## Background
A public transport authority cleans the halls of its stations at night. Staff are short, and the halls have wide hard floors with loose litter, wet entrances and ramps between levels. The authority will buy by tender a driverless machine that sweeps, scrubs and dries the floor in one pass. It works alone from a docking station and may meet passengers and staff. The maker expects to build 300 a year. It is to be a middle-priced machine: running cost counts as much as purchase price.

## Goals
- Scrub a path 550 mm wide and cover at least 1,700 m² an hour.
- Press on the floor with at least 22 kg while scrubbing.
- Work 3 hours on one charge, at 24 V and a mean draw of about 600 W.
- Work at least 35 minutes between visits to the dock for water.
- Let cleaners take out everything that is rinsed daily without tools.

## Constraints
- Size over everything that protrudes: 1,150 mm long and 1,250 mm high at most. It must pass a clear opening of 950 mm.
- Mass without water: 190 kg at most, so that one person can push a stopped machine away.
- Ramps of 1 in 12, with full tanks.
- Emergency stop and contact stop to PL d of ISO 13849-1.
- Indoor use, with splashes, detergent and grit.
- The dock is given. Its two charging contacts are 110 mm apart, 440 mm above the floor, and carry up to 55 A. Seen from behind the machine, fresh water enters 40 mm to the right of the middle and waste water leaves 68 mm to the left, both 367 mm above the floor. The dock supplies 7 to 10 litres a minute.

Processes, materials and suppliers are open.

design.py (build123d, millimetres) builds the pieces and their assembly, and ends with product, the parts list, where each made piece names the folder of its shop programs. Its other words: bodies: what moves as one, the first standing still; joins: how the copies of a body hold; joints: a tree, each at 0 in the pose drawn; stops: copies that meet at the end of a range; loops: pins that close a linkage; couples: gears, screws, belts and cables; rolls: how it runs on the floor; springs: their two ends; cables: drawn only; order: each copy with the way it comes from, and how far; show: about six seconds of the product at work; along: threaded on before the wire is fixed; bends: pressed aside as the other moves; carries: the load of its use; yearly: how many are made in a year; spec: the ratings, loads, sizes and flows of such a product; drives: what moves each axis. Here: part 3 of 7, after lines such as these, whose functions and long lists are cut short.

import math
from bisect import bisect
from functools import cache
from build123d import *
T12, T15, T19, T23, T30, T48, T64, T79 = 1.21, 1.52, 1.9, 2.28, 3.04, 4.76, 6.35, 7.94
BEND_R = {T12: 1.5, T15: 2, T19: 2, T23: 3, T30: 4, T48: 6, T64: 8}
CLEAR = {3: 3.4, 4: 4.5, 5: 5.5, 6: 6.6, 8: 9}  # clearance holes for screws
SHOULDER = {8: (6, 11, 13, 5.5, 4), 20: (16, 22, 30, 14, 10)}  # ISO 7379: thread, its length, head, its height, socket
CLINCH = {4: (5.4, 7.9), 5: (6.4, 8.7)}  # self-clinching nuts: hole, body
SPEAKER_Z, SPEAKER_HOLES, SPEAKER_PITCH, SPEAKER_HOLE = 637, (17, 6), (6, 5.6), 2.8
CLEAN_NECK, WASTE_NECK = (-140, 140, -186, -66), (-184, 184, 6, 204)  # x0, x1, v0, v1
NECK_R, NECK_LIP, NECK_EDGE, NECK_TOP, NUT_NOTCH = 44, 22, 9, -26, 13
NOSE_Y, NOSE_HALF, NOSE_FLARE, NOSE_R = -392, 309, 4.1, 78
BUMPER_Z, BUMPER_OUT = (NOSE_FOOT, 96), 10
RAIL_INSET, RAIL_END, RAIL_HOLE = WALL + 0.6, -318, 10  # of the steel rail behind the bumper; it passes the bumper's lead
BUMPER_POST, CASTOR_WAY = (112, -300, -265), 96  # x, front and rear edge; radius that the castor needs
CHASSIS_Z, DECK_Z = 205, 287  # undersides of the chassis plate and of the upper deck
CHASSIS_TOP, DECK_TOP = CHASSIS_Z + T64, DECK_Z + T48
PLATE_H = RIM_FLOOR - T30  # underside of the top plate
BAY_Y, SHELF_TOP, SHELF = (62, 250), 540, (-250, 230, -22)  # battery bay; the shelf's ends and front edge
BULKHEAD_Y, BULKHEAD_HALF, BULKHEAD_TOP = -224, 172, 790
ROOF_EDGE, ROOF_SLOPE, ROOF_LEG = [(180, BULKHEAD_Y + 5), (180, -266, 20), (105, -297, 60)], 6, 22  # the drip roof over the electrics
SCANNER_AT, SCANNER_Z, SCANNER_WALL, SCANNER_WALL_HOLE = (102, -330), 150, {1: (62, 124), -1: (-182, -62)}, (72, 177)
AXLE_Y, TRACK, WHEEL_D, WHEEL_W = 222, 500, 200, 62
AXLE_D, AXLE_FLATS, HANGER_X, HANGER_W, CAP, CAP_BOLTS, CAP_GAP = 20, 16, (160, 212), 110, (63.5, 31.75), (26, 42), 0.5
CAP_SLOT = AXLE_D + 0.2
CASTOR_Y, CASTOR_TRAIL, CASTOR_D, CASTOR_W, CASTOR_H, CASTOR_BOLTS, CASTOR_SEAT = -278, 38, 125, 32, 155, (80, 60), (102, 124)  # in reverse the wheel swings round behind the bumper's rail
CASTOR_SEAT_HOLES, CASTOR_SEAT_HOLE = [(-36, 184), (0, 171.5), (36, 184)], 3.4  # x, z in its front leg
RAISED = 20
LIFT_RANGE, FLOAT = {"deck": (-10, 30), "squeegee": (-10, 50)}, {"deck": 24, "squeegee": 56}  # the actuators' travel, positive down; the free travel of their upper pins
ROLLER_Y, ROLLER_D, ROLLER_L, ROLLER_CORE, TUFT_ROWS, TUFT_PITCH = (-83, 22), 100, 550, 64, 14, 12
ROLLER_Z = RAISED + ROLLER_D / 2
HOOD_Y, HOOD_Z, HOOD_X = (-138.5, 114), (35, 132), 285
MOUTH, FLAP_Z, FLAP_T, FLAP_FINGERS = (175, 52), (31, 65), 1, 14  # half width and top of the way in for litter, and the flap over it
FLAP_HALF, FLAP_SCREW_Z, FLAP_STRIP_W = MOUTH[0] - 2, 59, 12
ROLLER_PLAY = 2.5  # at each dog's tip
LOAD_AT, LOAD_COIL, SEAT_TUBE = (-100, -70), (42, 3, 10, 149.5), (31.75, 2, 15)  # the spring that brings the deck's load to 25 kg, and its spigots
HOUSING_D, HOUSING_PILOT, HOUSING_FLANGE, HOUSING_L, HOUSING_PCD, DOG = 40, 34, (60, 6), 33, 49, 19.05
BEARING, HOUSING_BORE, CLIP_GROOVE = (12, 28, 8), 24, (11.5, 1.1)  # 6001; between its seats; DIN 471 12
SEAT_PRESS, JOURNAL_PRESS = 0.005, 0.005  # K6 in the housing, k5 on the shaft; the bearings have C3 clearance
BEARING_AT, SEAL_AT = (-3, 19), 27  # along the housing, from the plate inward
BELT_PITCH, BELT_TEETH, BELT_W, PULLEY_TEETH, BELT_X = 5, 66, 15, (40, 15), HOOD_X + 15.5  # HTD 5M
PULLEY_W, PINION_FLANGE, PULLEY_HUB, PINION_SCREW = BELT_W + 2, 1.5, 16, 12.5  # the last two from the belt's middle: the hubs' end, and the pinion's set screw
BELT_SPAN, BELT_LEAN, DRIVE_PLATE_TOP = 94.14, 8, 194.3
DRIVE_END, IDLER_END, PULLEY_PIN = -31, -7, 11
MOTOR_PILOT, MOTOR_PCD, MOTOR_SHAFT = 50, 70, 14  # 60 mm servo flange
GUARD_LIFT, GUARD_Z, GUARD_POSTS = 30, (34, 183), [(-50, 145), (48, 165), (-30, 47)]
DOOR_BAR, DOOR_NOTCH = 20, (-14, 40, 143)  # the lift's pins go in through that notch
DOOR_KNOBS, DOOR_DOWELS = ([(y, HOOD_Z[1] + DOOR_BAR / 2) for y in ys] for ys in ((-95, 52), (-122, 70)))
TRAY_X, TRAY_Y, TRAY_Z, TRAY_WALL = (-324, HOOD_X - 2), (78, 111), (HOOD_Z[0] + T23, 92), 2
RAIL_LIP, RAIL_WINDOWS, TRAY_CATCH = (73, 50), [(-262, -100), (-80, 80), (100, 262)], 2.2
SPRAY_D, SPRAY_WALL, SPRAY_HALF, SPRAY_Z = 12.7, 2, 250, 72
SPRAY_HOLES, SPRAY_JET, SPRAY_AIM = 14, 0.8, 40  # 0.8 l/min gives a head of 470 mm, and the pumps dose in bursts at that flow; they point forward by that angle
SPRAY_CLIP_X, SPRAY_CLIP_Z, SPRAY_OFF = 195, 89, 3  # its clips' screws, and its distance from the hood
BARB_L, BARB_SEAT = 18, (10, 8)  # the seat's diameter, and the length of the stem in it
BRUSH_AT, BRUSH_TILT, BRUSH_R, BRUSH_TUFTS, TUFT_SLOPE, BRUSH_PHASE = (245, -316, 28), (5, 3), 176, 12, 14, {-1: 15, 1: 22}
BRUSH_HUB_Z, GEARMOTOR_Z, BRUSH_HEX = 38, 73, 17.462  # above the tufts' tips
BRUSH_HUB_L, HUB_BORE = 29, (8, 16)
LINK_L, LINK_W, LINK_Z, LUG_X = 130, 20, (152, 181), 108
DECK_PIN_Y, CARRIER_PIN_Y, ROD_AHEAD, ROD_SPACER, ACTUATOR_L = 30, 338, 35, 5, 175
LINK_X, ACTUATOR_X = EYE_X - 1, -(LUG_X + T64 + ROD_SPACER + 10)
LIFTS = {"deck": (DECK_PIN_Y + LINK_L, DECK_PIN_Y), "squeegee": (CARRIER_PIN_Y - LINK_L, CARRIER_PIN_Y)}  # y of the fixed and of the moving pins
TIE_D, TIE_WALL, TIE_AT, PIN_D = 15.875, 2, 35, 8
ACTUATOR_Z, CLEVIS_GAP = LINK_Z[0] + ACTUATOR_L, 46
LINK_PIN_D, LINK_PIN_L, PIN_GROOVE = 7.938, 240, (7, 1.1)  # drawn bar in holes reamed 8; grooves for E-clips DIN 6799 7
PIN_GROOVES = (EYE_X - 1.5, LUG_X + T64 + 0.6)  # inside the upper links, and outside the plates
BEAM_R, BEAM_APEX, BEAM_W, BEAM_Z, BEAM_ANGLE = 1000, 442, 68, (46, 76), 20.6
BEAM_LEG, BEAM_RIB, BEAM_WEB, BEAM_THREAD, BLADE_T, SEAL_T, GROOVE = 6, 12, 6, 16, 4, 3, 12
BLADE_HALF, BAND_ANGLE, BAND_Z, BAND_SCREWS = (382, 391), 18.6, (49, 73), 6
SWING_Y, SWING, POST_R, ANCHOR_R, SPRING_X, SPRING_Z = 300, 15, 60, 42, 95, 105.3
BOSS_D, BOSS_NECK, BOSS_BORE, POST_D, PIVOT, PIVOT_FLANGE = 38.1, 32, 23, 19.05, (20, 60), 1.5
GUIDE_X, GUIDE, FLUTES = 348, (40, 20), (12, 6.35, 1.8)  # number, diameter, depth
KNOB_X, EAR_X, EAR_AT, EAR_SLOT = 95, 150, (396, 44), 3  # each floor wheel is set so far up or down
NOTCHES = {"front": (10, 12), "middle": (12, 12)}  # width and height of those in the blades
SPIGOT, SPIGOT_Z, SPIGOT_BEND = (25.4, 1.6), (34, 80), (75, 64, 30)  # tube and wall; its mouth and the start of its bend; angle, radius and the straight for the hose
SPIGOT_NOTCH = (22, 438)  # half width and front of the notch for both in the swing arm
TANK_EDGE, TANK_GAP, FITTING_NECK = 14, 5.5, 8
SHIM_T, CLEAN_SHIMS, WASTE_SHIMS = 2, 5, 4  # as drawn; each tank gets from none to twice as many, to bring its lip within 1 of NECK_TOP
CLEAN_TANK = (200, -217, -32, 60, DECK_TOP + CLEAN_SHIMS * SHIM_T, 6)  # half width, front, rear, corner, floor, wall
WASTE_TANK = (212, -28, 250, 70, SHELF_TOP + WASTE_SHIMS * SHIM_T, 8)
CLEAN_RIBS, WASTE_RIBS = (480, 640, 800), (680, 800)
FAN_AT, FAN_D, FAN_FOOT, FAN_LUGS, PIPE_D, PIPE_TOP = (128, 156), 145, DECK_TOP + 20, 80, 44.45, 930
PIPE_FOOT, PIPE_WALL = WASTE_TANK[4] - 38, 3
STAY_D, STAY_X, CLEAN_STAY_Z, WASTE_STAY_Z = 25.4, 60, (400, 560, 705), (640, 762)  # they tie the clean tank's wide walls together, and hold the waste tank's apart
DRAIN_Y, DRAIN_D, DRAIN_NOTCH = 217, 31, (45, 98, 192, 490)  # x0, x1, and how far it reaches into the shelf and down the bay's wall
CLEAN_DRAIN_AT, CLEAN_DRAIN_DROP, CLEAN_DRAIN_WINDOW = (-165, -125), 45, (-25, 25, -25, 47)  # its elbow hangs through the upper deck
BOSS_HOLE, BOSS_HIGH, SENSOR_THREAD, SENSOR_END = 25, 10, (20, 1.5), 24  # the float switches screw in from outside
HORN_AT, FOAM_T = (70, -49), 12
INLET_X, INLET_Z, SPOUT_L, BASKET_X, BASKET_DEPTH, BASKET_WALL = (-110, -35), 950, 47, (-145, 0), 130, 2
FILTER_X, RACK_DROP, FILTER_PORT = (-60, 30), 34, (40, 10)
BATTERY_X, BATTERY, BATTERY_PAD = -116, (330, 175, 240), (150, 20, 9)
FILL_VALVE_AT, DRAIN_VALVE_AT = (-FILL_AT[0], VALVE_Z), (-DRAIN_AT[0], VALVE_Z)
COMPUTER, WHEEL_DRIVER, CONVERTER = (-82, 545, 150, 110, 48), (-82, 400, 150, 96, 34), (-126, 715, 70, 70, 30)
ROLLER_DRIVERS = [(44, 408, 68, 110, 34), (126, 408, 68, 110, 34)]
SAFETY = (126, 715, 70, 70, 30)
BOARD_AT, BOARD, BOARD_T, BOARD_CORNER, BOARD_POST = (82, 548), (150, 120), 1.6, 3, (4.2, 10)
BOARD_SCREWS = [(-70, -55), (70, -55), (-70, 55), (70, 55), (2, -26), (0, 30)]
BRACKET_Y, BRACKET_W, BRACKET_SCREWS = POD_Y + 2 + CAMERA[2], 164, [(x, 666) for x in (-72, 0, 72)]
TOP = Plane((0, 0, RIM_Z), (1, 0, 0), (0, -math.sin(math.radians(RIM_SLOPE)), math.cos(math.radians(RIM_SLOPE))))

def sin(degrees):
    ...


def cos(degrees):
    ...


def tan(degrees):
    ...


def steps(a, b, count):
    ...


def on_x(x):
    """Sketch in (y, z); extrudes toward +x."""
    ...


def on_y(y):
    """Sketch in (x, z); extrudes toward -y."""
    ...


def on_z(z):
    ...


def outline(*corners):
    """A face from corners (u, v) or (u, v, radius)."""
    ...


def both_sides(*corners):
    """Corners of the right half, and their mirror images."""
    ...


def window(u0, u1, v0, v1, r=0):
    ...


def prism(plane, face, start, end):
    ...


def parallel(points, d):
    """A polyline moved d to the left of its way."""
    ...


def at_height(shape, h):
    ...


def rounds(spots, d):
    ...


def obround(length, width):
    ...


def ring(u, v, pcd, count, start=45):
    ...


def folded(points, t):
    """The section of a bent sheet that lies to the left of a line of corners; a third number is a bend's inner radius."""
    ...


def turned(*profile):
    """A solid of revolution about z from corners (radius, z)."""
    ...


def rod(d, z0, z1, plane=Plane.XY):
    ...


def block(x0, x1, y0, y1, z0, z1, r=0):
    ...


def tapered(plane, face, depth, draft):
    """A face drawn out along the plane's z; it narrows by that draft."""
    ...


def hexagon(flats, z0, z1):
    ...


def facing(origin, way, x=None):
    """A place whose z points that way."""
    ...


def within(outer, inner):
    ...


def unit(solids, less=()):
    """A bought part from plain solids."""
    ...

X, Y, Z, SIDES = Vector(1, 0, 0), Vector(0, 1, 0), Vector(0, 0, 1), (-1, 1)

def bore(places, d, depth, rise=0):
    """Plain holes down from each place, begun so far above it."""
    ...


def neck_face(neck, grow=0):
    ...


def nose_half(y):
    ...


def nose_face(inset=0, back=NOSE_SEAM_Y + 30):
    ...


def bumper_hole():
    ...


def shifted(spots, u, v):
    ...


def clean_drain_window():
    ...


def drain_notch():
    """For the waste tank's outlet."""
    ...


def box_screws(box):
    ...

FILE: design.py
BOX_SCREWS = [p for box in (COMPUTER, WHEEL_DRIVER, CONVERTER, SAFETY, *ROLLER_DRIVERS) for p in box_screws(box)]
BOARD_POSTS, SPEAKER_POSTS = [(BOARD_AT[0] + u, BOARD_AT[1] + v) for u, v in BOARD_SCREWS], [(s * 60, SPEAKER_Z) for s in SIDES]
BULKHEAD_FACE, BULKHEAD_NUTS = BULKHEAD_Y - T19, BOX_SCREWS + SPEAKER_POSTS + BRACKET_SCREWS


def make_bulkhead():
    with BuildPart() as wall:
        extrude(on_z(DECK_TOP) * folded([(BULKHEAD_HALF, BULKHEAD_Y - 24), (BULKHEAD_HALF, BULKHEAD_Y), (-BULKHEAD_HALF, BULKHEAD_Y), (-BULKHEAD_HALF, BULKHEAD_Y - 24)], T19), amount=BULKHEAD_TOP - DECK_TOP, dir=Z)
        with BuildSketch(on_y(BULKHEAD_Y)):
            add(rounds(BULKHEAD_NUTS, CLINCH[4][0]) + rounds(BOARD_POSTS, BOARD_POST[0]))
        extrude(amount=T19, mode=Mode.SUBTRACT)
    return wall.part


def make_drip_roof():
    """Welded behind the bulkhead's top edge. It roofs the board and the drivers, and sheds to the rear what drips from the rim or its drain hose."""
    rise = lambda y: BULKHEAD_TOP + 4 + (BULKHEAD_Y - y) * tan(ROOF_SLOPE)
    half, back, front = ROOF_EDGE[0][0] + 5, BULKHEAD_Y + T12, ROOF_EDGE[-1][1] - 5
    with BuildPart() as roof:
        extrude(on_x(-half) * folded([(back, BULKHEAD_TOP - ROOF_LEG), (back, rise(back)), (front, rise(front))], T12), amount=2 * half, dir=X)
        add(prism(facing((0, 0, rise(0)), (0, sin(ROOF_SLOPE), cos(ROOF_SLOPE)), X), outline(*both_sides(*ROOF_EDGE)), -40, 5), mode=Mode.INTERSECT)
    return roof.part


def make_battery_stop():
    with BuildPart() as stop:
        extrude(on_y(25) * folded([(0, 40), (0, 0), (24, 0)], T23), amount=50, dir=-Y)
        with Locations([(16, s * 15) for s in SIDES]):
            Hole(CLEAR[5] / 2, 4)
    return stop.part


def make_battery_pad():
    with BuildPart() as pad:
        with BuildSketch():
            RectangleRounded(*BATTERY_PAD[:2], 4)
        extrude(amount=BATTERY_PAD[2])
    return pad.part


SCANNER_SCREWS = [(s * SCANNER_AT[0] + k * 14, SCANNER_AT[1] + k * 12) for s in SIDES for k in SIDES]

def make_bumper_plate():
    """Carries the bumper's rail; it is cut away for the castor and the side brushes' arms, and has ways for a driver."""
    x, _, rear = BUMPER_POST
    with BuildPart() as plate:
        with BuildSketch(on_z(BUMPER_Z[1])):
            add(nose_face(RAIL_INSET, rear))
            add([outline((s * (x + 24), 0), (s * (x + 24), -319, 15), (s * 205, -319, 8), (s * 205, -356, 15), (s * 283, -356, 25), (s * 283, RAIL_END, 4), (s * 340, RAIL_END), (s * 340, 0)) for s in SIDES], mode=Mode.SUBTRACT)
            add(rounds([(0, CASTOR_Y)], 2 * CASTOR_WAY) + rounds(SCANNER_SCREWS, 11), mode=Mode.SUBTRACT)
        extrude(amount=T48)
    return plate.part


def make_bumper_rail():
    """Stitch welded under that plate's edge, it backs the nose over the bumper's whole height."""
    shift, front, bend = RAIL_INSET / cos(NOSE_FLARE), NOSE_Y + RAIL_INSET, NOSE_R - RAIL_INSET - T48
    with BuildPart() as rail:
        extrude(on_z(BUMPER_Z[0]) * folded(both_sides((shift - nose_half(RAIL_END), RAIL_END), (shift - nose_half(front), front, bend)), T48), amount=BUMPER_Z[1] - BUMPER_Z[0], dir=Z)
        add(bore([bumper_hole()], RAIL_HOLE, 10), mode=Mode.SUBTRACT)
    return rail.part


def make_bumper_post():
    with BuildPart() as post:
        extrude(window(*BUMPER_POST[1:], BUMPER_Z[1] + T48, CHASSIS_Z), amount=T48)
    return post.part


def make_scanner_shelf(side):
    x, y = side * SCANNER_AT[0], SCANNER_AT[1]
    low, high = SCANNER_WALL[side]
    with BuildPart() as shelf:
        extrude(on_x(low) * folded([(y - 22, SCANNER_Z - T23), (y + 26, SCANNER_Z - T23), (y + 26, CHASSIS_Z)], T23), amount=high - low, dir=X)
        with Locations([(x + s * 14, y + s * 12, SCANNER_Z) for s in SIDES]):
            Hole(CLEAR[3] / 2, 4)
        with BuildSketch(on_y(y + 26)):
            add(rounds([(x, SCANNER_Z + 14)], 9) + rounds([(side * SCANNER_WALL_HOLE[0], SCANNER_WALL_HOLE[1])], CLEAR[3]))
        extrude(amount=T23, mode=Mode.SUBTRACT)
    return shelf.part


def channel(long, wide, floor, holes):
    """A U of plate whose legs are welded under the chassis plate."""
    with BuildPart() as seat:
        extrude(on_x(-long / 2) * folded([(-wide / 2, CHASSIS_Z - floor), (-wide / 2, 0), (wide / 2, 0), (wide / 2, CHASSIS_Z - floor)], T48), amount=long, dir=X)
        with GridLocations(*holes, 2, 2):
            Hole(CLEAR[8] / 2, 6)
    return seat.part


HANGER_Z, HANGER_MID = (WHEEL_D + AXLE_FLATS) / 2, sum(HANGER_X) / 2


def make_hanger():
    return channel(HANGER_X[1] - HANGER_X[0], HANGER_W, HANGER_Z, CAP_BOLTS)


def make_gusset():
    """Fills a hanger's section; two of them take the moment of the overhung wheel."""
    half, floor = HANGER_W / 2 - T48, HANGER_Z + T48
    with BuildPart() as gusset:
        extrude(outline(*both_sides((half, floor, BEND_R[T48]), (half, CHASSIS_Z))), amount=T48 / 2, both=True)
        add([rod(PIN_D + 4, -T48, T48, Plane((LIFTS["squeegee"][0] - AXLE_Y, z, 0))) for z in LINK_Z], mode=Mode.SUBTRACT)  # the squeegee's link pins go in this way
    return gusset.part


def make_castor_seat():
    with BuildPart() as seat:
        add(channel(*CASTOR_SEAT, CASTOR_H, CASTOR_BOLTS))
        with Locations([facing((x, -CASTOR_SEAT[1] / 2, z - CASTOR_H), -Y) for x, z in CASTOR_SEAT_HOLES]):
            Hole(CASTOR_SEAT_HOLE / 2, T48)
    return seat.part


def make_axle_cap():
    """Draws the hub motor's flatted axle up against the hanger."""
    with BuildPart() as cap:
        Box(HANGER_X[1] - HANGER_X[0], CAP[0], CAP[1], align=(Align.CENTER, Align.CENTER, Align.MAX))
        add(block(-40, 40, -CAP_SLOT / 2, CAP_SLOT / 2, CAP_GAP - AXLE_FLATS, 1), mode=Mode.SUBTRACT)
        with GridLocations(*CAP_BOLTS, 2, 2):
            Hole(CLEAR[8] / 2, CAP[1])
    return cap.part


# ---------------------------------------------------------------- lifts
def make_pivot_plate():
    ys = [LIFTS[lift][0] for lift in LIFTS]
    with BuildPart() as plate:
        with BuildSketch():
            add(outline((ys[0] - 16, CHASSIS_Z), (ys[0] - 16, LINK_Z[0] - 13, 10), (ys[1] + 16, LINK_Z[0] - 13, 10), (ys[1] + 16, CHASSIS_Z)))
            add(rounds([(y, z) for y in ys for z in LINK_Z], PIN_D), mode=Mode.SUBTRACT)
        extrude(amount=T64)
    return plate.part


def make_link():
    with BuildPart() as link:
        with BuildSketch():
            SlotCenterToCenter(LINK_L, LINK_W)
            add(rounds([(s * LINK_L / 2, 0) for s in SIDES], 10), mode=Mode.SUBTRACT)  # seats for 8 x 10 bushes
        extrude(amount=T79)
    return link.part


def make_turnbuckle():
    """An upper link. Its length sets the pitch of the squeegee's blades, or the share of the load on each roller."""
    along = facing((0, 0, T79 / 2), X)
    eyes = [Pos(s * LINK_L / 2, 0) * rod(22, 0, T79) for s in SIDES]
    return unit([*eyes, rod(7.5, 8 - LINK_L / 2, LINK_L / 2 - 8, along), along * hexagon(10, -30, 30), *(along * hexagon(10, a, a + 4) for a in (-34.5, 30.5))], [Pos(s * LINK_L / 2, 0) * rod(PIN_D, -1, 9) for s in SIDES])


def make_link_pin():
    """Runs through both sides of a lift, so it goes in from outside in one straight move."""
    r, (root, wide), end = LINK_PIN_D / 2, PIN_GROOVE, LINK_PIN_L / 2
    half = [*(p for z in PIN_GROOVES for p in ((r, z), (root / 2, z), (root / 2, z + wide), (r, z + wide))), (r, end - 1), (r - 1, end), (0, end)]
    with BuildPart() as pin:
        add(turned(*((x, -z) for x, z in half[::-1]), *half))
    return pin.part


def make_tie_tube():
    with BuildPart() as tube:
        with BuildSketch():
            Circle(TIE_D / 2)
            Circle(TIE_D / 2 - TIE_WALL, mode=Mode.SUBTRACT)
        extrude(amount=LINK_X, both=True)
    return tube.part


def make_spring_seat():
    d, wall, high = SEAT_TUBE
    with BuildPart() as seat:
        with BuildSketch():
            Circle(d / 2)
            Circle(d / 2 - wall, mode=Mode.SUBTRACT)
        extrude(amount=high)
    return seat.part


def make_lift_lug():
    """Takes the moving ends of two links and an actuator's rod."""
    low, high = LINK_Z
    with BuildPart() as lug:
        with BuildSketch():
            add(outline((-ROD_AHEAD - 12, HOOD_Z[1]), (12, HOOD_Z[1]), (12, high + 11, 10), (-12, high + 11, 10), (-12, low + 12, 4), (-ROD_AHEAD - 12, low + 12, 10)))
            add(rounds([(0, low), (0, high)], PIN_D) + rounds([(-ROD_AHEAD, low)], 6), mode=Mode.SUBTRACT)
        extrude(amount=T64)
    return lug.part


def make_clevis_lug(lift="deck"):
    """The actuator's pin hangs at the foot of the slot, and rises in it once the floor carries the deck or the squeegee."""
    top = ACTUATOR_Z + FLOAT[lift] + 12
    with BuildPart() as lug:
        with BuildSketch():
            add(outline((-20, DECK_TOP), (20, DECK_TOP), (12, top, 10), (-12, top, 10)))
            with Locations((0, ACTUATOR_Z + FLOAT[lift] / 2)):
                SlotOverall(FLOAT[lift] + PIN_D, PIN_D + 0.3, 90, mode=Mode.SUBTRACT)
        extrude(amount=T48)
    return lug.part


def make_tall_clevis_lug():
    return make_clevis_lug("squeegee")


PIN_GRIP = CLEVIS_GAP + 2 * T48 + 0.3


def make_actuator_pin():
    """With a groove for an E-clip DIN 6799 7."""
    r = PIN_D / 2
    with BuildPart() as pin:
        add(turned((0, 3), (5.5, 3), (6, 2.5), (6, 0), (r, 0), (r, -PIN_GRIP), (3.5, -PIN_GRIP), (3.5, -PIN_GRIP - 1.1), (r, -PIN_GRIP - 1.1), (r, -PIN_GRIP - 3.2), (r - 0.8, -PIN_GRIP - 4), (0, -PIN_GRIP - 4)))
    return pin.part


def make_actuator():
    return unit([prism(on_x(0), outline((-10, -13), (10, -13), (10, 10, 9), (-10, 10, 9)), -22.5, 22.5), block(-22, 22, -22, 60, -42, -12, 12), rod(33, -138, -40), Pos(0, 38) * rod(38, -96, -40)], [rod(PIN_D + 0.1, -30, 30, on_x(0)), rod(19.1, -140, -48)])


def make_actuator_rod():
    end = -ACTUATOR_L
    return unit([rod(19, end - 11, -60)], [rod(PIN_D + 0.1, -12, 12, facing((0, 0, end), X))])


# ---------------------------------------------------------------- brush deck
FLAP_SCREWS = [(x, FLAP_SCREW_Z) for x in steps(13 - FLAP_HALF, FLAP_HALF - 13, 4)]
SPRAY_SCREWS = [(s * SPRAY_CLIP_X, SPRAY_CLIP_Z) for s in SIDES]


def make_hood():
    (front, rear), (low, high) = HOOD_Y, HOOD_Z
    with BuildPart() as hood:
        extrude(on_x(-HOOD_X) * folded([(rear, low), (rear, high), (front, high), (front, low)], T23), amount=2 * HOOD_X, dir=X)
        with BuildSketch(on_y(front)):
            add([window(-MOUTH[0], MOUTH[0], 0, MOUTH[1], 1.5), *rounds(FLAP_SCREWS + SPRAY_SCREWS, 4)])
        extrude(amount=-T23, mode=Mode.SUBTRACT)
    return hood.part


def make_flap():
    """Hangs over the hood's mouth: litter pushes its fingers in, and they keep the spray back."""
    low, high = FLAP_Z
    slits = [window(x - 1, x + 1, low - 5, MOUTH[1] - 1, 0.9) for x in steps(-FLAP_HALF, FLAP_HALF, FLAP_FINGERS)[1:-1]]
    with BuildPart() as flap:
        with BuildSketch():
            add(window(-FLAP_HALF, FLAP_HALF, low, high, 2))
            add(slits + rounds(FLAP_SCREWS, CLEAR[4]), mode=Mode.SUBTRACT)
        extrude(amount=FLAP_T)
    return flap.part


def make_flap_strip():
    with BuildPart() as strip:
        with BuildSketch():
            add(window(-FLAP_HALF, FLAP_HALF, FLAP_SCREW_Z - FLAP_STRIP_W / 2, FLAP_SCREW_Z + FLAP_STRIP_W / 2, 2))
            add(rounds(FLAP_SCREWS, CLEAR[4]), mode=Mode.SUBTRACT)
        extrude(amount=T15)
    return strip.part


MOTOR_AT = [(y - BELT_SPAN * sin(BELT_LEAN), ROLLER_Z + BELT_SPAN * cos(BELT_LEAN)) for y in ROLLER_Y]
HOUSING_SCREWS = [p for y in ROLLER_Y for p in ring(y, ROLLER_Z, HOUSING_PCD, 3, 90)]
MOTOR_SCREWS = [p for at in MOTOR_AT for p in ring(*at, MOTOR_PCD, 4)]


def housing_holes():
    return rounds([(y, ROLLER_Z) for y in ROLLER_Y], HOUSING_PILOT + 0.2) + rounds(HOUSING_SCREWS, CLEAR[5])


def make_drive_plate():
    """The motors slide in slots to tighten their belts."""
    slot = lambda at, d: Pos(*at) * Rot(0, 0, 90 + BELT_LEAN) * obround(d + 2.5, d)
    with BuildPart() as plate:
        with BuildSketch():
            add(outline((HOOD_Y[0], HOOD_Z[0]), (HOOD_Y[1], HOOD_Z[0]), (HOOD_Y[1], HOOD_Z[1]), (TRAY_Y[0], DRIVE_PLATE_TOP, 20), (HOOD_Y[0], DRIVE_PLATE_TOP, 4)))
            add(housing_holes() + rounds(GUARD_POSTS, CLEAR[4]) + [slot(at, MOTOR_PILOT + 0.3) for at in MOTOR_AT] + [slot(at, CLEAR[5]) for at in MOTOR_SCREWS], mode=Mode.SUBTRACT)
        extrude(amount=T30)
    return plate.part


def make_door_bar():
    """Stands on the hood's left end; the door hangs on its two dowels."""
    with BuildPart() as bar:
        with BuildSketch():
            add(window(HOOD_Y[0] + 6, TRAY_Y[0], HOOD_Z[1], HOOD_Z[1] + DOOR_BAR))
            add([window(*DOOR_NOTCH, DOOR_NOTCH[2] + DOOR_BAR, 4), *rounds(DOOR_KNOBS, 6), *rounds(DOOR_DOWELS, 5)], mode=Mode.SUBTRACT)
        extrude(amount=T64)
    return bar.part


def make_door():
    """With it off, the rollers slide out; the tray passes under its rear corner."""
    (front, rear), (low, high), step, over = HOOD_Y, HOOD_Z, TRAY_Y[0] - 3, TRAY_Z[1] + 5
    with BuildPart() as door:
        with BuildSketch():
            add(outline((front, low, 8), (step, low, 4), (step, over, 3), (rear, over, 4), (rear, high + DOOR_BAR, 16), (front, high + DOOR_BAR, 8)))
            add(housing_holes() + rounds(DOOR_KNOBS, CLEAR[6]) + rounds(DOOR_DOWELS, 5.3), mode=Mode.SUBTRACT)
        extrude(amount=T30)
    return door.part


def housing_place(side, y):
    """On the inner face of the drive plate or the door; z points into the roller."""
    return facing((side * HOOD_X, y, ROLLER_Z), -X * side, Z)


def housing_profile():
    """Outside from the plate inward, and the bore back again."""
    pilot, body, flange, seat, start = HOUSING_PILOT / 2, HOUSING_D / 2, HOUSING_FLANGE[0] / 2, (BEARING[1] - SEAT_PRESS) / 2, BEARING_AT[0]
    outside = [(pilot - 0.5, start), (pilot, start + 0.5), (pilot, 0), (flange, 0), (flange, HOUSING_FLANGE[1]), (body, HOUSING_FLANGE[1]), (body, HOUSING_L - 1), (body - 1, HOUSING_L)]
    return outside, [(seat + 0.6, HOUSING_L), (seat, HOUSING_L - 0.6), (seat, BEARING_AT[1]), (HOUSING_BORE / 2, BEARING_AT[1]), (HOUSING_BORE / 2, start + BEARING[2]), (seat, start + BEARING[2]), (seat, start + 0.5), (seat + 0.5, start)]


def make_bearing_housing():
    outside, inside = housing_profile()
    with BuildPart() as housing:
        add(turned(*outside, *inside))
        with PolarLocations(HOUSING_PCD / 2, 3):
            Hole(2.5, 7)
    return housing.part


DOG_Z, CLIP_Z = (HOUSING_L + 2, HOUSING_L + 20), BEARING_AT[0] - CLIP_GROOVE[1]
PIN_HOLE = facing((0, 0, HOOD_X - BELT_X - PULLEY_PIN), X)


def make_stub_shaft(end):
    """Turned from hexagon bar; the hexagon is the roller's dog. The groove takes a circlip DIN 471 12."""
    r = (BEARING[0] + JOURNAL_PRESS) / 2
    with BuildPart() as shaft:
        add(hexagon(DOG, end, DOG_Z[1]))
        add(turned((0, end), (r - 0.6, end), (r, end + 0.6), (r, CLIP_Z), (CLIP_GROOVE[0] / 2, CLIP_Z), (CLIP_GROOVE[0] / 2, BEARING_AT[0]), (r, BEARING_AT[0]), (r, SEAL_AT), (7.5, SEAL_AT), (8, SEAL_AT + 1), (8, DOG_Z[0]), (12, DOG_Z[0]), (12, DOG_Z[1] - 4), (8, DOG_Z[1]), (0, DOG_Z[1])), mode=Mode.INTERSECT)
    return shaft.part


def make_idler_shaft():
    return make_stub_shaft(IDLER_END)


def make_drive_shaft():
    with BuildPart() as shaft:
        add(make_stub_shaft(DRIVE_END))
        add(rod(4, -10, 10, PIN_HOLE), mode=Mode.SUBTRACT)  # for the pulley's cross pin
    return shaft.part


def make_roller():
    """Rows of tufts on a core with a hexagon socket in each end."""
    half, root = ROLLER_L / 2, ROLLER_CORE / 2 - 1
    combs = []
    for k in range(TUFT_ROWS):
        spots = steps(-half + 2 + k % 2 * TUFT_PITCH / 2, half - 2 - (k + 1) % 2 * TUFT_PITCH / 2, int(ROLLER_L / TUFT_PITCH))
        tooth = lambda z: [(root + 2, z - 1.8), (ROLLER_D / 2 - 0.03, z - 1.8), (ROLLER_D / 2 - 0.03, z + 1.8), (root + 2, z + 1.8)]
        combs.append(Rot(0, 0, 360 * k / TUFT_ROWS) * prism(Plane.XZ, outline((root, spots[0] - 1.8), *[p for z in spots for p in tooth(z)][1:-1], (root, spots[-1] + 1.8)), -1.6, 1.6))
    ends = [Rot(a, 0, 0) * s for a in (0, 180) for s in (rod(HOUSING_D + 5, HOOD_X - DOG_Z[0] - 3, half + 1), hexagon(DOG + 0.3, HOOD_X - DOG_Z[1] - ROLLER_PLAY, half))]
    return unit([rod(ROLLER_CORE, -half, half) - ends, combs])


def pitch_radius(teeth):
    return teeth * BELT_PITCH / (2 * math.pi)


BELT_WRAP = math.degrees(math.asin((pitch_radius(PULLEY_TEETH[0]) - pitch_radius(PULLEY_TEETH[1])) / BELT_SPAN))
BELT_RUN = BELT_SPAN * cos(BELT_WRAP)


def on_belt(s, h):
    """The point s along the belt, clockwise from where it leaves the large pulley, and h outside the pitch line."""
    (r1, r2), a = map(pitch_radius, PULLEY_TEETH), BELT_WRAP
    small = r2 * math.radians(180 - 2 * a)
    if s < BELT_RUN:
        return (r1 + h) * sin(a) + s * cos(a), (r1 + h) * cos(a) - s * sin(a)
    if s < BELT_RUN + small:
        t = 90 - a - math.degrees((s - BELT_RUN) / r2)
        return BELT_SPAN + (r2 + h) * cos(t), (r2 + h) * sin(t)
    s -= BELT_RUN + small
    if s < BELT_RUN:
        return BELT_SPAN + (r2 + h) * sin(a) - s * cos(a), -(r2 + h) * cos(a) - s * sin(a)
    t = a - 90 - math.degrees((s - BELT_RUN) / r1)
    return (r1 + h) * cos(t), (r1 + h) * sin(t)


def make_belt():
    teeth = [on_belt((k + 0.5) * BELT_PITCH + u, -0.572 - depth) for k in range(BELT_TEETH) for u, depth in ((-1.6, 0), (-0.9, 1.8), (0.9, 1.8), (1.6, 0))]
    r1, r2 = (pitch_radius(n) + 1.17 for n in PULLEY_TEETH)
    a, b = on_belt(0, 1.17), on_belt(BELT_RUN, 1.17)
    back = Wire([Edge.make_line(a, b), Edge.make_three_point_arc(b, (BELT_SPAN + r2, 0), (b[0], -b[1])), Edge.make_line((b[0], -b[1]), (a[0], -a[1])), Edge.make_three_point_arc((a[0], -a[1]), (-r1, 0), a)])
    return unit([prism(Plane.XY, Face(back, [Wire.make_polygon(teeth)]), -BELT_W / 2, BELT_W / 2)])


def belt_place(k):
    return facing((BELT_X, ROLLER_Y[k], ROLLER_Z), X, (0, -sin(BELT_LEAN), cos(BELT_LEAN)))


def pulley_place(k, small):
    """Turned so that its grooves take the belt's teeth."""
    s = (math.floor(BELT_RUN / BELT_PITCH) + 3.5) * BELT_PITCH if small else (BELT_TEETH - 5.5) * BELT_PITCH
    u, v = on_belt(s, 0)
    return within(belt_place(k), Plane((BELT_SPAN * small, 0, 0), (u - BELT_SPAN * small, v, 0), Z))


def make_pulley(teeth, bore_d, pinned=False):
    """The pinned, large one has no flanges, so that the belt slips on from the side."""
    r, half = pitch_radius(teeth) - 0.572, PULLEY_W / 2
    rim = [(Rot(0, 0, 360 * k / teeth) * Pos(*p)).position for k in range(teeth) for p in ((math.sqrt(r * r - 2.9), -1.7), (r - 2.16, -1.2), (r - 2.16, 1.2), (math.sqrt(r * r - 2.9), 1.7))]
    flanges = [] if pinned else [rod(2 * r + 5, z, z + PINION_FLANGE) for z in (-half - PINION_FLANGE, half)]
    return unit([prism(Plane.XY, outline(*((p.X, p.Y) for p in rim)), -half, half), *flanges, rod(bore_d + 12, half, PULLEY_HUB)],
                [rod(bore_d, -PULLEY_HUB, PULLEY_HUB + 1), rod(4, -20 * pinned, 20, facing((0, 0, PULLEY_PIN if pinned else PINION_SCREW), X))])


def make_roller_motor():
    """The flange lies on z = 0 and the shaft points to +z."""
    return unit([block(-30, 30, -30, 30, -12, 0, 4), prism(Plane.XY, outline(*ring(0, 0, 60 / cos(22.5), 8, 22.5)), -128, -12), rod(MOTOR_PILOT, 0, 3)],
                [rod(MOTOR_SHAFT + 0.05, -110, 4), rod(33, -95, -20), *bore([Plane((*p, 0)) for p in ring(0, 0, MOTOR_PCD, 4)], 5, 12)])


def make_roller_rotor():
    return unit([rod(MOTOR_SHAFT, -108, 30), rod(32, -94, -21)], [block(MOTOR_SHAFT / 2 - 1, 9, -9, 9, 20, 31)])


def open_box(u0, u1, v0, v1, deep, t):
    """A sheet on z = 0 with four flanges folded down to -deep and open corners."""
    relief = BEND_R[t] + t + 0.6
    return [prism(on_x(0), folded([(v1, -deep), (v1, 0), (v0, 0), (v0, -deep)], t), u0 + relief, u1 - relief), prism(on_y(0), folded([(u1, -deep), (u1, 0), (u0, 0), (u0, -deep)], t), relief - v1, -v0 - relief)]


def make_belt_guard():
    with BuildPart() as guard:
        add(open_box(HOOD_Y[0] + 6, 69, *GUARD_Z, GUARD_LIFT + T12 - 4, T12))
        with Locations(GUARD_POSTS):
            Hole(CLEAR[4] / 2, 3)
    return guard.part


TRAY_MID = sum(TRAY_Y) / 2


def make_tray_rail():
    """Welded inside the hood's rear wall; water drains through its windows."""
    (y, high), low = RAIL_LIP, HOOD_Z[0]
    with BuildPart() as rail:
        extrude(on_x(-HOOD_X) * folded([(y, high), (y, low), (HOOD_Y[1] - T23, low)], T23), amount=2 * HOOD_X, dir=X)
        with BuildSketch(on_z(low)):
            add([window(*ends, TRAY_MID - 7, TRAY_MID + 9, 2) for ends in RAIL_WINDOWS])
        extrude(amount=T23, mode=Mode.SUBTRACT)
    return rail.part


def tray_form(wall=0):
    (left, right), (front, rear), (low, high) = TRAY_X, TRAY_Y, TRAY_Z
    return tapered(facing((0, 0, high), -Z, X), window(left + wall, right - wall, wall - rear, -front - wall, 5.5 - wall), high - low - wall, 1)


def make_tray():
    """Catches the litter that the rear roller throws. A lug under it drops into the rail; a finger lifts its left end by 3 and pulls it out."""
    low, lug = TRAY_Z[0], RAIL_WINDOWS[0][0] + 1
    slots = [x for a, b in RAIL_WINDOWS for x in steps(a + 20, b - 20, 5)]
    with BuildPart() as tray:
        add([tray_form(), block(lug, lug + 3, TRAY_MID - 3, TRAY_MID + 5, low - TRAY_CATCH, low)])
        add([tray_form(TRAY_WALL), *(block(x - 1.2, x + 1.2, TRAY_MID - 6, TRAY_MID + 8, low - 1, low + TRAY_WALL) for x in slots)], mode=Mode.SUBTRACT)
    return tray.part


def spray_holes():
    return [facing((x, 0, 0), (0, -sin(SPRAY_AIM), -cos(SPRAY_AIM))).offset(SPRAY_D / 2) for x in steps(12 - SPRAY_HALF, SPRAY_HALF - 12, SPRAY_HOLES - 1)]


def spray_ends():
    return [facing((s * SPRAY_HALF, 0, 0), X * s, Y) for s in SIDES]


def make_spray_bar():
    """A pump feeds each end. It pulls out of two clips, and with its barbs pulled out a brush goes right through."""
    with BuildPart() as bar:
        with BuildSketch(Plane.YZ):
            Circle(SPRAY_D / 2)
            Circle(SPRAY_D / 2 - SPRAY_WALL, mode=Mode.SUBTRACT)
        extrude(amount=SPRAY_HALF, both=True)
        add(bore(spray_holes(), SPRAY_JET, 4, 1) + bore(spray_ends(), BARB_SEAT[0], BARB_SEAT[1] + 1), mode=Mode.SUBTRACT)
    return bar.part


def brush_place(side):
    """At the middle of the tufts' tips; the axis leans forward and outward."""
    return Plane(Pos(side * BRUSH_AT[0], *BRUSH_AT[1:]) * Rot(0, side * BRUSH_TILT[1], 0) * Rot(BRUSH_TILT[0], 0, 0))


def make_brush_arm():
    lean = BRUSH_TILT[0]
    reach = (HOOD_Y[0] - BRUSH_AT[1] + GEARMOTOR_Z * sin(lean)) / cos(lean)
    with BuildPart() as arm:
        extrude(on_x(-26) * folded([(reach - 32 * sin(lean), GEARMOTOR_Z - 32 * cos(lean)), (reach, GEARMOTOR_Z), (-26, GEARMOTOR_Z)], T48), amount=52, dir=X)
        fillet([e for e in arm.edges().filter_by(Axis.Z) if (e @ 0.5).Y < 0], 20)
        with BuildSketch(on_z(GEARMOTOR_Z)):
            add(rounds([(0, 0)], 22.2) + rounds(ring(0, 0, 28, 4), CLEAR[3]))
        extrude(amount=-T48, mode=Mode.SUBTRACT)
    return arm.part


def make_gearmotor():
    return unit([rod(36, -39.5, 0), rod(35, -96.5, -39.5), rod(22, 0, 2.5)], [rod(8, -12, 3), *bore([Plane((*p, 0)) for p in ring(0, 0, 28, 4)], 3, 7)])


def make_gearmotor_shaft():
    return unit([rod(8, -12, 20)], [block(3, 5, -5, 5, 5, 21)])


HUB_SCREW = facing((0, 0, BRUSH_HUB_L - 6), Y)


def make_brush_hub():
    """Hexagon bar: the motor's shaft goes in from above, the brush's screw from below."""
    r, floor = HUB_BORE[0] / 2, BRUSH_HUB_L - HUB_BORE[1]
    with BuildPart() as hub:
        add(hexagon(BRUSH_HEX, 0, BRUSH_HUB_L))
        add(turned((2.5, 0), (8, 0), (11, 3), (11, BRUSH_HUB_L), (r + 0.4, BRUSH_HUB_L), (r, BRUSH_HUB_L - 0.4), (r, floor), (2.5, floor)), mode=Mode.INTERSECT)
        add(rod(4, 0, 12, HUB_SCREW), mode=Mode.SUBTRACT)
    return hub.part


def make_side_brush():
    tips = [facing((BRUSH_R * cos(a), BRUSH_R * sin(a), 0), (-cos(a) * cos(TUFT_SLOPE), -sin(a) * cos(TUFT_SLOPE), sin(TUFT_SLOPE))) for a in steps(0, 360, BRUSH_TUFTS)[:-1]]
    hub = turned((0, 32), (26, 32), (32, 34), (32, 41), (18, 49), (0, 49))
    return unit([hub, [rod(3.6, 0, 130, p) for p in tips], [rod(8, 128, 156, p) for p in tips]], [hexagon(BRUSH_HEX + 0.3, BRUSH_HUB_Z, 60), rod(CLEAR[5], 20, 40), rod(12, 20, BRUSH_HUB_Z - 4)])


# ---------------------------------------------------------------- squeegee; its pieces are built about the centre of its arc
BEAM_AT = Pos(0, BEAM_APEX - BEAM_R, 0)
BEAM_MID, CARRIER_Z, ARM_TOP = BEAM_R + BEAM_W / 2, HOOD_Z[1] - T48, BEAM_Z[1] + T64


def bent(face, half_angle):
    """A section in (radius, z), swung to both sides of the y axis."""
    return Solid.revolve(Plane((0, 0, 0), (sin(half_angle), cos(half_angle), 0), (cos(half_angle), -sin(half_angle), 0)) * face, 2 * half_angle, Axis.Z)


def on_arc(x, radius):
    return x, math.sqrt(radius ** 2 - x ** 2)


def beam_section():
    """Three legs make the two chambers; a groove that is narrower than the middle blade grips it. (across from the middle, z)"""
    (low, high), w, leg, rib, slot = BEAM_Z, BEAM_W / 2, BEAM_W / 2 - BEAM_LEG, BEAM_RIB / 2, BLADE_T / 2 - 0.3
    return both_sides((w, high), (w, low), (leg, low), (leg, high - BEAM_WEB), (rib, high - BEAM_WEB), (rib, low), (slot, low), (slot, low + GROOVE))


def band_screws(rear, out=0):
    """On the beam's front or rear face, or so far off it."""
    way, radius = (1, BEAM_R + BEAM_W + out) if rear else (-1, BEAM_R - out)
    return [facing((radius * sin(a), radius * cos(a), sum(BAND_Z) / 2 - 2), (way * sin(a), way * cos(a), 0)) for a in steps(1 - BAND_ANGLE, BAND_ANGLE - 1, BAND_SCREWS - 1)]


PORTS = [(0, BEAM_MID + s * (BEAM_W / 2 - BEAM_LEG + BEAM_RIB / 2) / 2) for s in SIDES]  # at each chamber's apex, where the water gathers
PORT_BORE = SPIGOT[0] + 0.1
KNOBS, GUIDES = ([on_arc(s * x, BEAM_MID) for s in SIDES] for x in (KNOB_X, GUIDE_X))


def make_beam():
    on_top = lambda spots: [Plane((*p, BEAM_Z[1])) for p in spots]
    with BuildPart() as beam:
        add(bent(Pos(BEAM_MID, 0) * outline(*beam_section()), BEAM_ANGLE))
        add(bore(on_top(PORTS), PORT_BORE, BEAM_Z[1] - BEAM_Z[0]) + bore(on_top(KNOBS + GUIDES), 6, BEAM_THREAD), mode=Mode.SUBTRACT)
        add(bore(band_screws(0) + band_screws(1), 4, BEAM_LEG + 1, 1), mode=Mode.SUBTRACT)
    return beam.part


def blade_notches(radius, angle, blade):
    """Water gets in through these, and the air that carries it up both hoses."""
    wide, high = NOTCHES[blade]
    return [Rot(0, 0, a) * block(-wide / 2, wide / 2, radius - 3, radius + BLADE_T + 3, RAISED - 1, RAISED + high) for a in steps(4.5 - angle, angle - 4.5, 9)]


def make_blade(rear):
    radius = BEAM_R + BEAM_W if rear else BEAM_R - BLADE_T
    angle = math.degrees(math.asin(BLADE_HALF[rear] / (radius + BLADE_T)))
    with BuildPart() as blade:
        add(bent(window(radius, radius + BLADE_T, RAISED, BEAM_Z[1]), angle))
        add(bore(band_screws(rear), 5, 1, 6) + ([] if rear else blade_notches(radius, angle, "front")), mode=Mode.SUBTRACT)
    return blade.part


def make_middle_blade():
    radius = BEAM_MID - BLADE_T / 2
    with BuildPart() as blade:
        add(bent(window(radius, radius + BLADE_T, RAISED, BEAM_Z[0] + GROOVE), BEAM_ANGLE))
        add(blade_notches(radius, BEAM_ANGLE + 1.5, "middle"), mode=Mode.SUBTRACT)
    return blade.part


def make_band(rear):
    radius = BEAM_R + BEAM_W + BLADE_T if rear else BEAM_R - BLADE_T - T15
    with BuildPart() as strap:
        add(bent(window(radius, radius + T15, *BAND_Z), BAND_ANGLE))
        add(bore(band_screws(rear), CLEAR[4], 1, 8), mode=Mode.SUBTRACT)
    return strap.part


def make_end_seal():
    """Shuts the chambers at one end of the beam."""
    with BuildPart() as seal:
        extrude(window(0.3 - BEAM_W / 2, BEAM_W / 2 - 0.3, RAISED + 2, BEAM_Z[1], 2), amount=SEAL_T / 2, both=True)
    return seal.part


def spigot_path():
    """Up from its mouth, and round toward +x."""
    (low, high), (angle, radius, run) = SPIGOT_Z, SPIGOT_BEND
    at = lambda a: Vector(radius * (1 - cos(a)), 0, high + radius * sin(a))
    return Wire([Edge.make_line((0, 0, low), at(0)), Edge.make_three_point_arc(at(0), at(angle / 2), at(angle)), Edge.make_line(at(angle), at(angle) + Vector(sin(angle), 0, cos(angle)) * run)])


def make_spigot():
    """Reaches down through the beam to 10 above the floor, so that the air is fastest where the water lies."""
    d, wall = SPIGOT
    with BuildPart() as spigot:
        with BuildSketch(on_z(SPIGOT_Z[0])):
            Circle(d / 2)
            Circle(d / 2 - wall, mode=Mode.SUBTRACT)
        sweep(path=spigot_path())
    return spigot.part


def make_floor_wheel():
    (d, high), seat = GUIDE, 15.4
    with BuildPart() as roller:
        add(turned((4.1, 0), (d / 2 - 1.5, 0), (d / 2, 1.5), (d / 2, high - 1.5), (d / 2 - 1.5, high), (7.5, high), (7.5, seat), (4.1, seat)))
    return roller.part


FLUTE_SPOTS = ring(0, 0, GUIDE[0] + FLUTES[1] - 2 * FLUTES[2], FLUTES[0], 0)


def make_guide_roller():
    with BuildPart() as roller:
        add(make_floor_wheel())
        with Locations([(*p, GUIDE[1]) for p in FLUTE_SPOTS]):
            Hole(FLUTES[1] / 2, GUIDE[1])
    return roller.part

def make_swing_arm():
    """Two knobs clamp the beam in slots that are open to the rear, so that it pulls off if it snags. The wheels in the slots of its ears set the blades' height and level."""
    y, z = EAR_AT
    knobs = shifted(KNOBS, 0, BEAM_APEX - BEAM_R)
    with BuildPart() as arm:
        extrude(on_y(520) * folded([(EAR_X, z - 13), (EAR_X, ARM_TOP), (-EAR_X, ARM_TOP), (-EAR_X, z - 13)], T64), amount=260, dir=-Y)
        add(prism(Plane.XY, outline(*both_sides((54, SWING_Y - 24, 24), (72, y - 18, 12), (EAR_X + 5, y - 18), (EAR_X + 5, y + 18), (KNOB_X + 25, y + 18, 10), (KNOB_X + 22, knobs[0][1] + 18, 14))), 0, 100), mode=Mode.INTERSECT)
        with BuildSketch(on_z(ARM_TOP)):
            add(rounds([(0, SWING_Y)], SHOULDER[PIVOT[0]][0] + 0.3) + rounds([(0, SWING_Y + POST_R)], POST_D + 0.25) + rounds([(0, SWING_Y + ANCHOR_R)], 6))
            add([Pos(u, v + 20) * Rot(0, 0, 90) * obround(40 + CLEAR[6], CLEAR[6]) for u, v in knobs])
            add(window(-SPIGOT_NOTCH[0], SPIGOT_NOTCH[0], SPIGOT_NOTCH[1], 540, 20))
        extrude(amount=-T64, mode=Mode.SUBTRACT)
        add(prism(on_x(0), Pos(y, z) * Rot(0, 0, 90) * obround(2 * EAR_SLOT + CLEAR[6], CLEAR[6]), -EAR_X, EAR_X), mode=Mode.SUBTRACT)
    return arm.part


SPRING_POSTS = [(s * SPRING_X, SWING_Y + ANCHOR_R) for s in SIDES]


def make_carrier():
    """The stop post runs in its curved slot."""
    with BuildPart() as carrier:
        with BuildSketch(on_z(CARRIER_Z)):
            add(window(-LUG_X - T64 - 6, LUG_X + T64 + 6, SWING_Y - 26, SWING_Y + POST_R + 20, 8))
            add(rounds([(0, SWING_Y)], BOSS_NECK + 0.2) + rounds(SPRING_POSTS, 6), mode=Mode.SUBTRACT)
            SlotArc(Edge.make_three_point_arc(*((POST_R * sin(a), SWING_Y + POST_R * cos(a)) for a in (0.3 - SWING, 0, SWING - 0.3))), POST_D + 0.7, mode=Mode.SUBTRACT)
        extrude(amount=T48)
    return carrier.part


BOSS_Z, BOSS_L = ARM_TOP + PIVOT_FLANGE, PIVOT[1] - 2 * PIVOT_FLANGE - 0.3
BOSS_SHOULDER = CARRIER_Z - BOSS_Z


def make_swing_boss():
    r, neck, seat = BOSS_D / 2 - 0.4, BOSS_NECK / 2, BOSS_BORE / 2
    with BuildPart() as boss:
        add(turned((seat + 0.5, 0), (r - 0.5, 0), (r, 0.5), (r, BOSS_SHOULDER), (neck, BOSS_SHOULDER), (neck, BOSS_L - 0.5), (neck - 0.5, BOSS_L), (seat + 0.5, BOSS_L), (seat, BOSS_L - 0.5), (seat, 0.5)))
    return boss.part


POST_L = HOOD_Z[1] - BEAM_Z[1]


def make_stop_post():
    """Welded into the swing arm."""
    with BuildPart() as post:
        with BuildSketch():
            Circle(POST_D / 2)
        extrude(amount=POST_L)
    return post.part


# ---------------------------------------------------------------- tanks and what is in them
def tank_form(tank, ribs, neck, wall=0):
    half, front, rear, corner, floor, _ = tank
    rows = parallel([(floor + wall, 0), *(p for z in ribs for p in ((z - 20, 0), (z - 8, 6), (z + 8, 6), (z + 20, 0))), (1100, 0)], wall)
    body = Solid.make_loft([Pos(0, 0, z) * window(i - half, half - i, front + i, rear - i, corner - i).outer_wire() for z, i in rows], ruled=True)
    shoulder = TOP.offset(PLATE_H - TANK_GAP - wall)
    body = body.split(shoulder, Keep.BOTTOM)
    lying = lambda shape, plane: [e for e in shape.edges() if max(abs(plane.to_local_coords(e @ t).Z) for t in (0, 0.5, 1)) < 0.01]
    body = body.fillet(TANK_EDGE - wall, lying(body, shoulder) + at_height(body, floor + wall))
    mouth = prism(TOP, neck_face(neck, -wall), PLATE_H - 20, NECK_TOP - wall)
    body += mouth.fillet(NECK_EDGE - wall, lying(mouth, TOP.offset(NECK_TOP - wall)))
    root = shoulder * neck_face(neck, -wall).outer_wire()
    return body.fillet(2.5 + wall, [e for e in lying(body, shoulder) if root.distance_to(e @ 0.5) < 0.01])


def on_side(tank, side, y, z):
    return facing((side * tank[0], y, z), X * side, -Z)


def stay_holes(tank, heights):
    """Those of the front wall, then those of the rear."""
    return [facing((k * STAY_X, y, z), Y * s, X) for s, y in zip(SIDES, tank[1:3]) for z in heights for k in SIDES]


FILLER, OVERFLOW = on_side(CLEAN_TANK, -1, -106, 880), on_side(CLEAN_TANK, -1, -143, 926)
LEVEL_SENSORS = [on_side(CLEAN_TANK, -1, -128, 380), on_side(WASTE_TANK, 1, 70, 880), on_side(CLEAN_TANK, 1, -128, 905)]  # clean water low, waste full, clean water full
NOZZLES = [on_side(WASTE_TANK, s, 130, 930) for s in SIDES]
INLETS = [facing((x, WASTE_TANK[2], INLET_Z), Y, -Z) for x in INLET_X]
DRAIN, CLEAN_DRAIN = facing((DRAIN_VALVE_AT[0], DRAIN_Y, WASTE_TANK[4]), -Z, Y), facing((*CLEAN_DRAIN_AT, CLEAN_TANK[4]), -Z, Y)  # in the tanks' floors
OUTLETS = [on_side(CLEAN_TANK, 1, y, 838) for y in (-108, -142)]  # to the right and the left pump
SUCTION, RETURN = on_side(WASTE_TANK, 1, 95, 842), on_side(CLEAN_TANK, 1, -128, 870)  # of the recycled water
CLEAN_STAYS, WASTE_STAYS = stay_holes(CLEAN_TANK, CLEAN_STAY_Z), stay_holes(WASTE_TANK, WASTE_STAY_Z)
CLEAN_HOLES = [([*OUTLETS, FILLER, OVERFLOW, RETURN], 16), (LEVEL_SENSORS[::2], BOSS_HOLE), ([CLEAN_DRAIN], 25), (CLEAN_STAYS, STAY_D + 0.1)]
WASTE_HOLES = [([*NOZZLES, SUCTION], 16), ([LEVEL_SENSORS[1]], BOSS_HOLE), (INLETS, 25), ([DRAIN], DRAIN_D), (WASTE_STAYS, STAY_D + 0.1)]
PIPE_HOLE = facing((*FAN_AT, WASTE_TANK[4]), -Z)


def make_tank(tank, ribs, neck, holes):
    wall = tank[5]
    with BuildPart() as shell:
        add(tank_form(tank, ribs, neck))
        add(tank_form(tank, ribs, neck, wall), mode=Mode.SUBTRACT)
        add(prism(TOP, neck_face(neck, -NECK_LIP), NECK_TOP - wall - 3, 0), mode=Mode.SUBTRACT)
        add([h for places, d in holes for h in bore(places, d, wall + 2, 2)], mode=Mode.SUBTRACT)
    return shell.part


def make_clean_tank():
    return make_tank(CLEAN_TANK, CLEAN_RIBS, CLEAN_NECK, CLEAN_HOLES)


def make_waste_tank():
    return make_tank(WASTE_TANK, WASTE_RIBS, WASTE_NECK, WASTE_HOLES + [([PIPE_HOLE], PIPE_D + 0.05)])


def stay_length(tank):
    return tank[2] - tank[1]


def make_tank_stay(tank=CLEAN_TANK):
    """Welded into both walls, flush with them."""
    with BuildPart() as stay:
        with BuildSketch():
            Circle(STAY_D / 2)
        extrude(amount=-stay_length(tank))
    return stay.part


def make_waste_tank_stay():
    return make_tank_stay(WASTE_TANK)


def make_shim(tank, ways):
    """Lies under a tank, between its stops."""
    half, front, rear, corner, *_ = tank
    with BuildPart() as shim:
        with BuildSketch():
            add(window(-half, half, front, rear, corner))
            add(ways, mode=Mode.SUBTRACT)
        extrude(amount=SHIM_T)
    return shim.part


def make_clean_tank_shim():
    return make_shim(CLEAN_TANK, [clean_drain_window()])


def make_waste_tank_shim():
    return make_shim(WASTE_TANK, [drain_notch(), *rounds([FAN_AT], PIPE_D + 8)])


def make_standpipe():
    """The fan draws through it from the top of the waste tank."""
    with BuildPart() as pipe:
        with BuildSketch():
            Circle(PIPE_D / 2)
            Circle(PIPE_D / 2 - PIPE_WALL, mode=Mode.SUBTRACT)
        extrude(amount=PIPE_TOP - PIPE_FOOT)
    return pipe.part


BASKET_V = (WASTE_NECK[2] + NECK_LIP + 1, WASTE_NECK[3] - NECK_LIP - 1)


def basket_form(wall=0):
    (x0, x1), (v0, v1) = BASKET_X, BASKET_V
    return tapered(facing((0, 0, BASKET_WALL), -Z, X), window(x0 + wall, x1 - wall, wall - v1, -v0 - wall, 8 - wall), BASKET_DEPTH + BASKET_WALL - wall, 1.5)


def basket_notches():
    """The inlets' spouts end just behind the basket and blow in through these, so that it lifts out past them and its floor stays shut."""
    sill = TOP.to_local_coords(INLETS[0].origin - Y * (FITTING_NECK + SPOUT_L)).Z - NECK_TOP - 15
    return [tapered(facing((x, BASKET_V[1], BASKET_WALL + 1), -Z, X), window(-15, 15, -10, 8), BASKET_WALL + 1 - sill, 1) for x in INLET_X]


def make_basket():
    """Hangs on the waste tank's lips; both inlets pour into it."""
    (x0, x1), (v0, v1) = BASKET_X, BASKET_V
    with BuildPart() as basket:
        add([basket_form(), block(x0 + 9, x1 - 9, v0 - 7, v1 + 7, 0, BASKET_WALL)])
        add([basket_form(BASKET_WALL), *basket_notches()], mode=Mode.SUBTRACT)
        add([block(x - 1.2, x + 1.2, v0 + 14, v1 - 24, -BASKET_DEPTH - 1, BASKET_WALL - BASKET_DEPTH) for x in steps(x0 + 14, x1 - 14, 14)], mode=Mode.SUBTRACT)
    return basket.part


RACK_V = (CLEAN_NECK[2] + CLEAN_NECK[3]) / 2


def make_filter_rack():
    """Hangs on the clean tank's lips with the two filters of the recycled water."""
    half = (CLEAN_NECK[3] - CLEAN_NECK[2]) / 2 - NECK_LIP - 2
    with BuildPart() as rack:
        extrude(on_x(FILTER_X[0] - 34) * folded([(-half - 8.4, 0), (-half, 0), (-half, -RACK_DROP), (half, -RACK_DROP), (half, 0), (half + 8.4, 0)], T12), amount=FILTER_X[1] - FILTER_X[0] + 68, dir=X)
        with Locations([(x, 0, -RACK_DROP) for x in FILTER_X]):
            Hole(26.5, 3)
    return rack.part


def make_silencer_pad():
    with BuildPart() as pad:
        extrude(window(108, SHELF[1] - 12, DECK_TOP + 40, SHELF_TOP - 10, 5), amount=FOAM_T)
    return pad.part


def make_control_board():
    with BuildPart() as board:
        with BuildSketch():
            RectangleRounded(*BOARD, BOARD_CORNER)
            add(rounds(BOARD_SCREWS, 3.2), mode=Mode.SUBTRACT)
        extrude(amount=BOARD_T)
    return board.part


# ---------------------------------------------------------------- bought units, by their outsides
def make_hub_stator():
    """z runs outward along the axle from the wheel's middle; the flats face along x."""
    inner = HANGER_X[0] - 2 - TRACK / 2
    return unit([rod(AXLE_D, inner, 26), turned((10, -2), (55, -2), (55, -12), (76, -12), (76, 12), (55, 12), (55, 2), (10, 2))],
                [rod(10, inner - 1, -5), *(block(a, a + 5, -11, 11, inner - 1, HANGER_X[1] + 1 - TRACK / 2) for a in (AXLE_FLATS / 2, -AXLE_FLATS / 2 - 5))])


def make_hub_rotor():
    w = WHEEL_W / 2
    return unit([turned((10.5, -w), (80, -w), (86, -w + 2), (86, w - 2), (80, w), (30, w - 1), (0, w), (0, 27), (21, 27), (21, 14), (25, 14), (25, 26), (80, 26), (80, 13), (77, 13), (77, -13), (80, -13), (80, -27), (25, -27), (25, -16), (21, -16), (21, -28), (10.5, -28))])


def make_hub_tyre():
    return unit([turned((86, 2 - WHEEL_W / 2), (90, -WHEEL_W / 2), (WHEEL_D / 2, -WHEEL_W / 2, 3), (WHEEL_D / 2, WHEEL_W / 2, 3), (90, WHEEL_W / 2), (86, WHEEL_W / 2 - 2))])
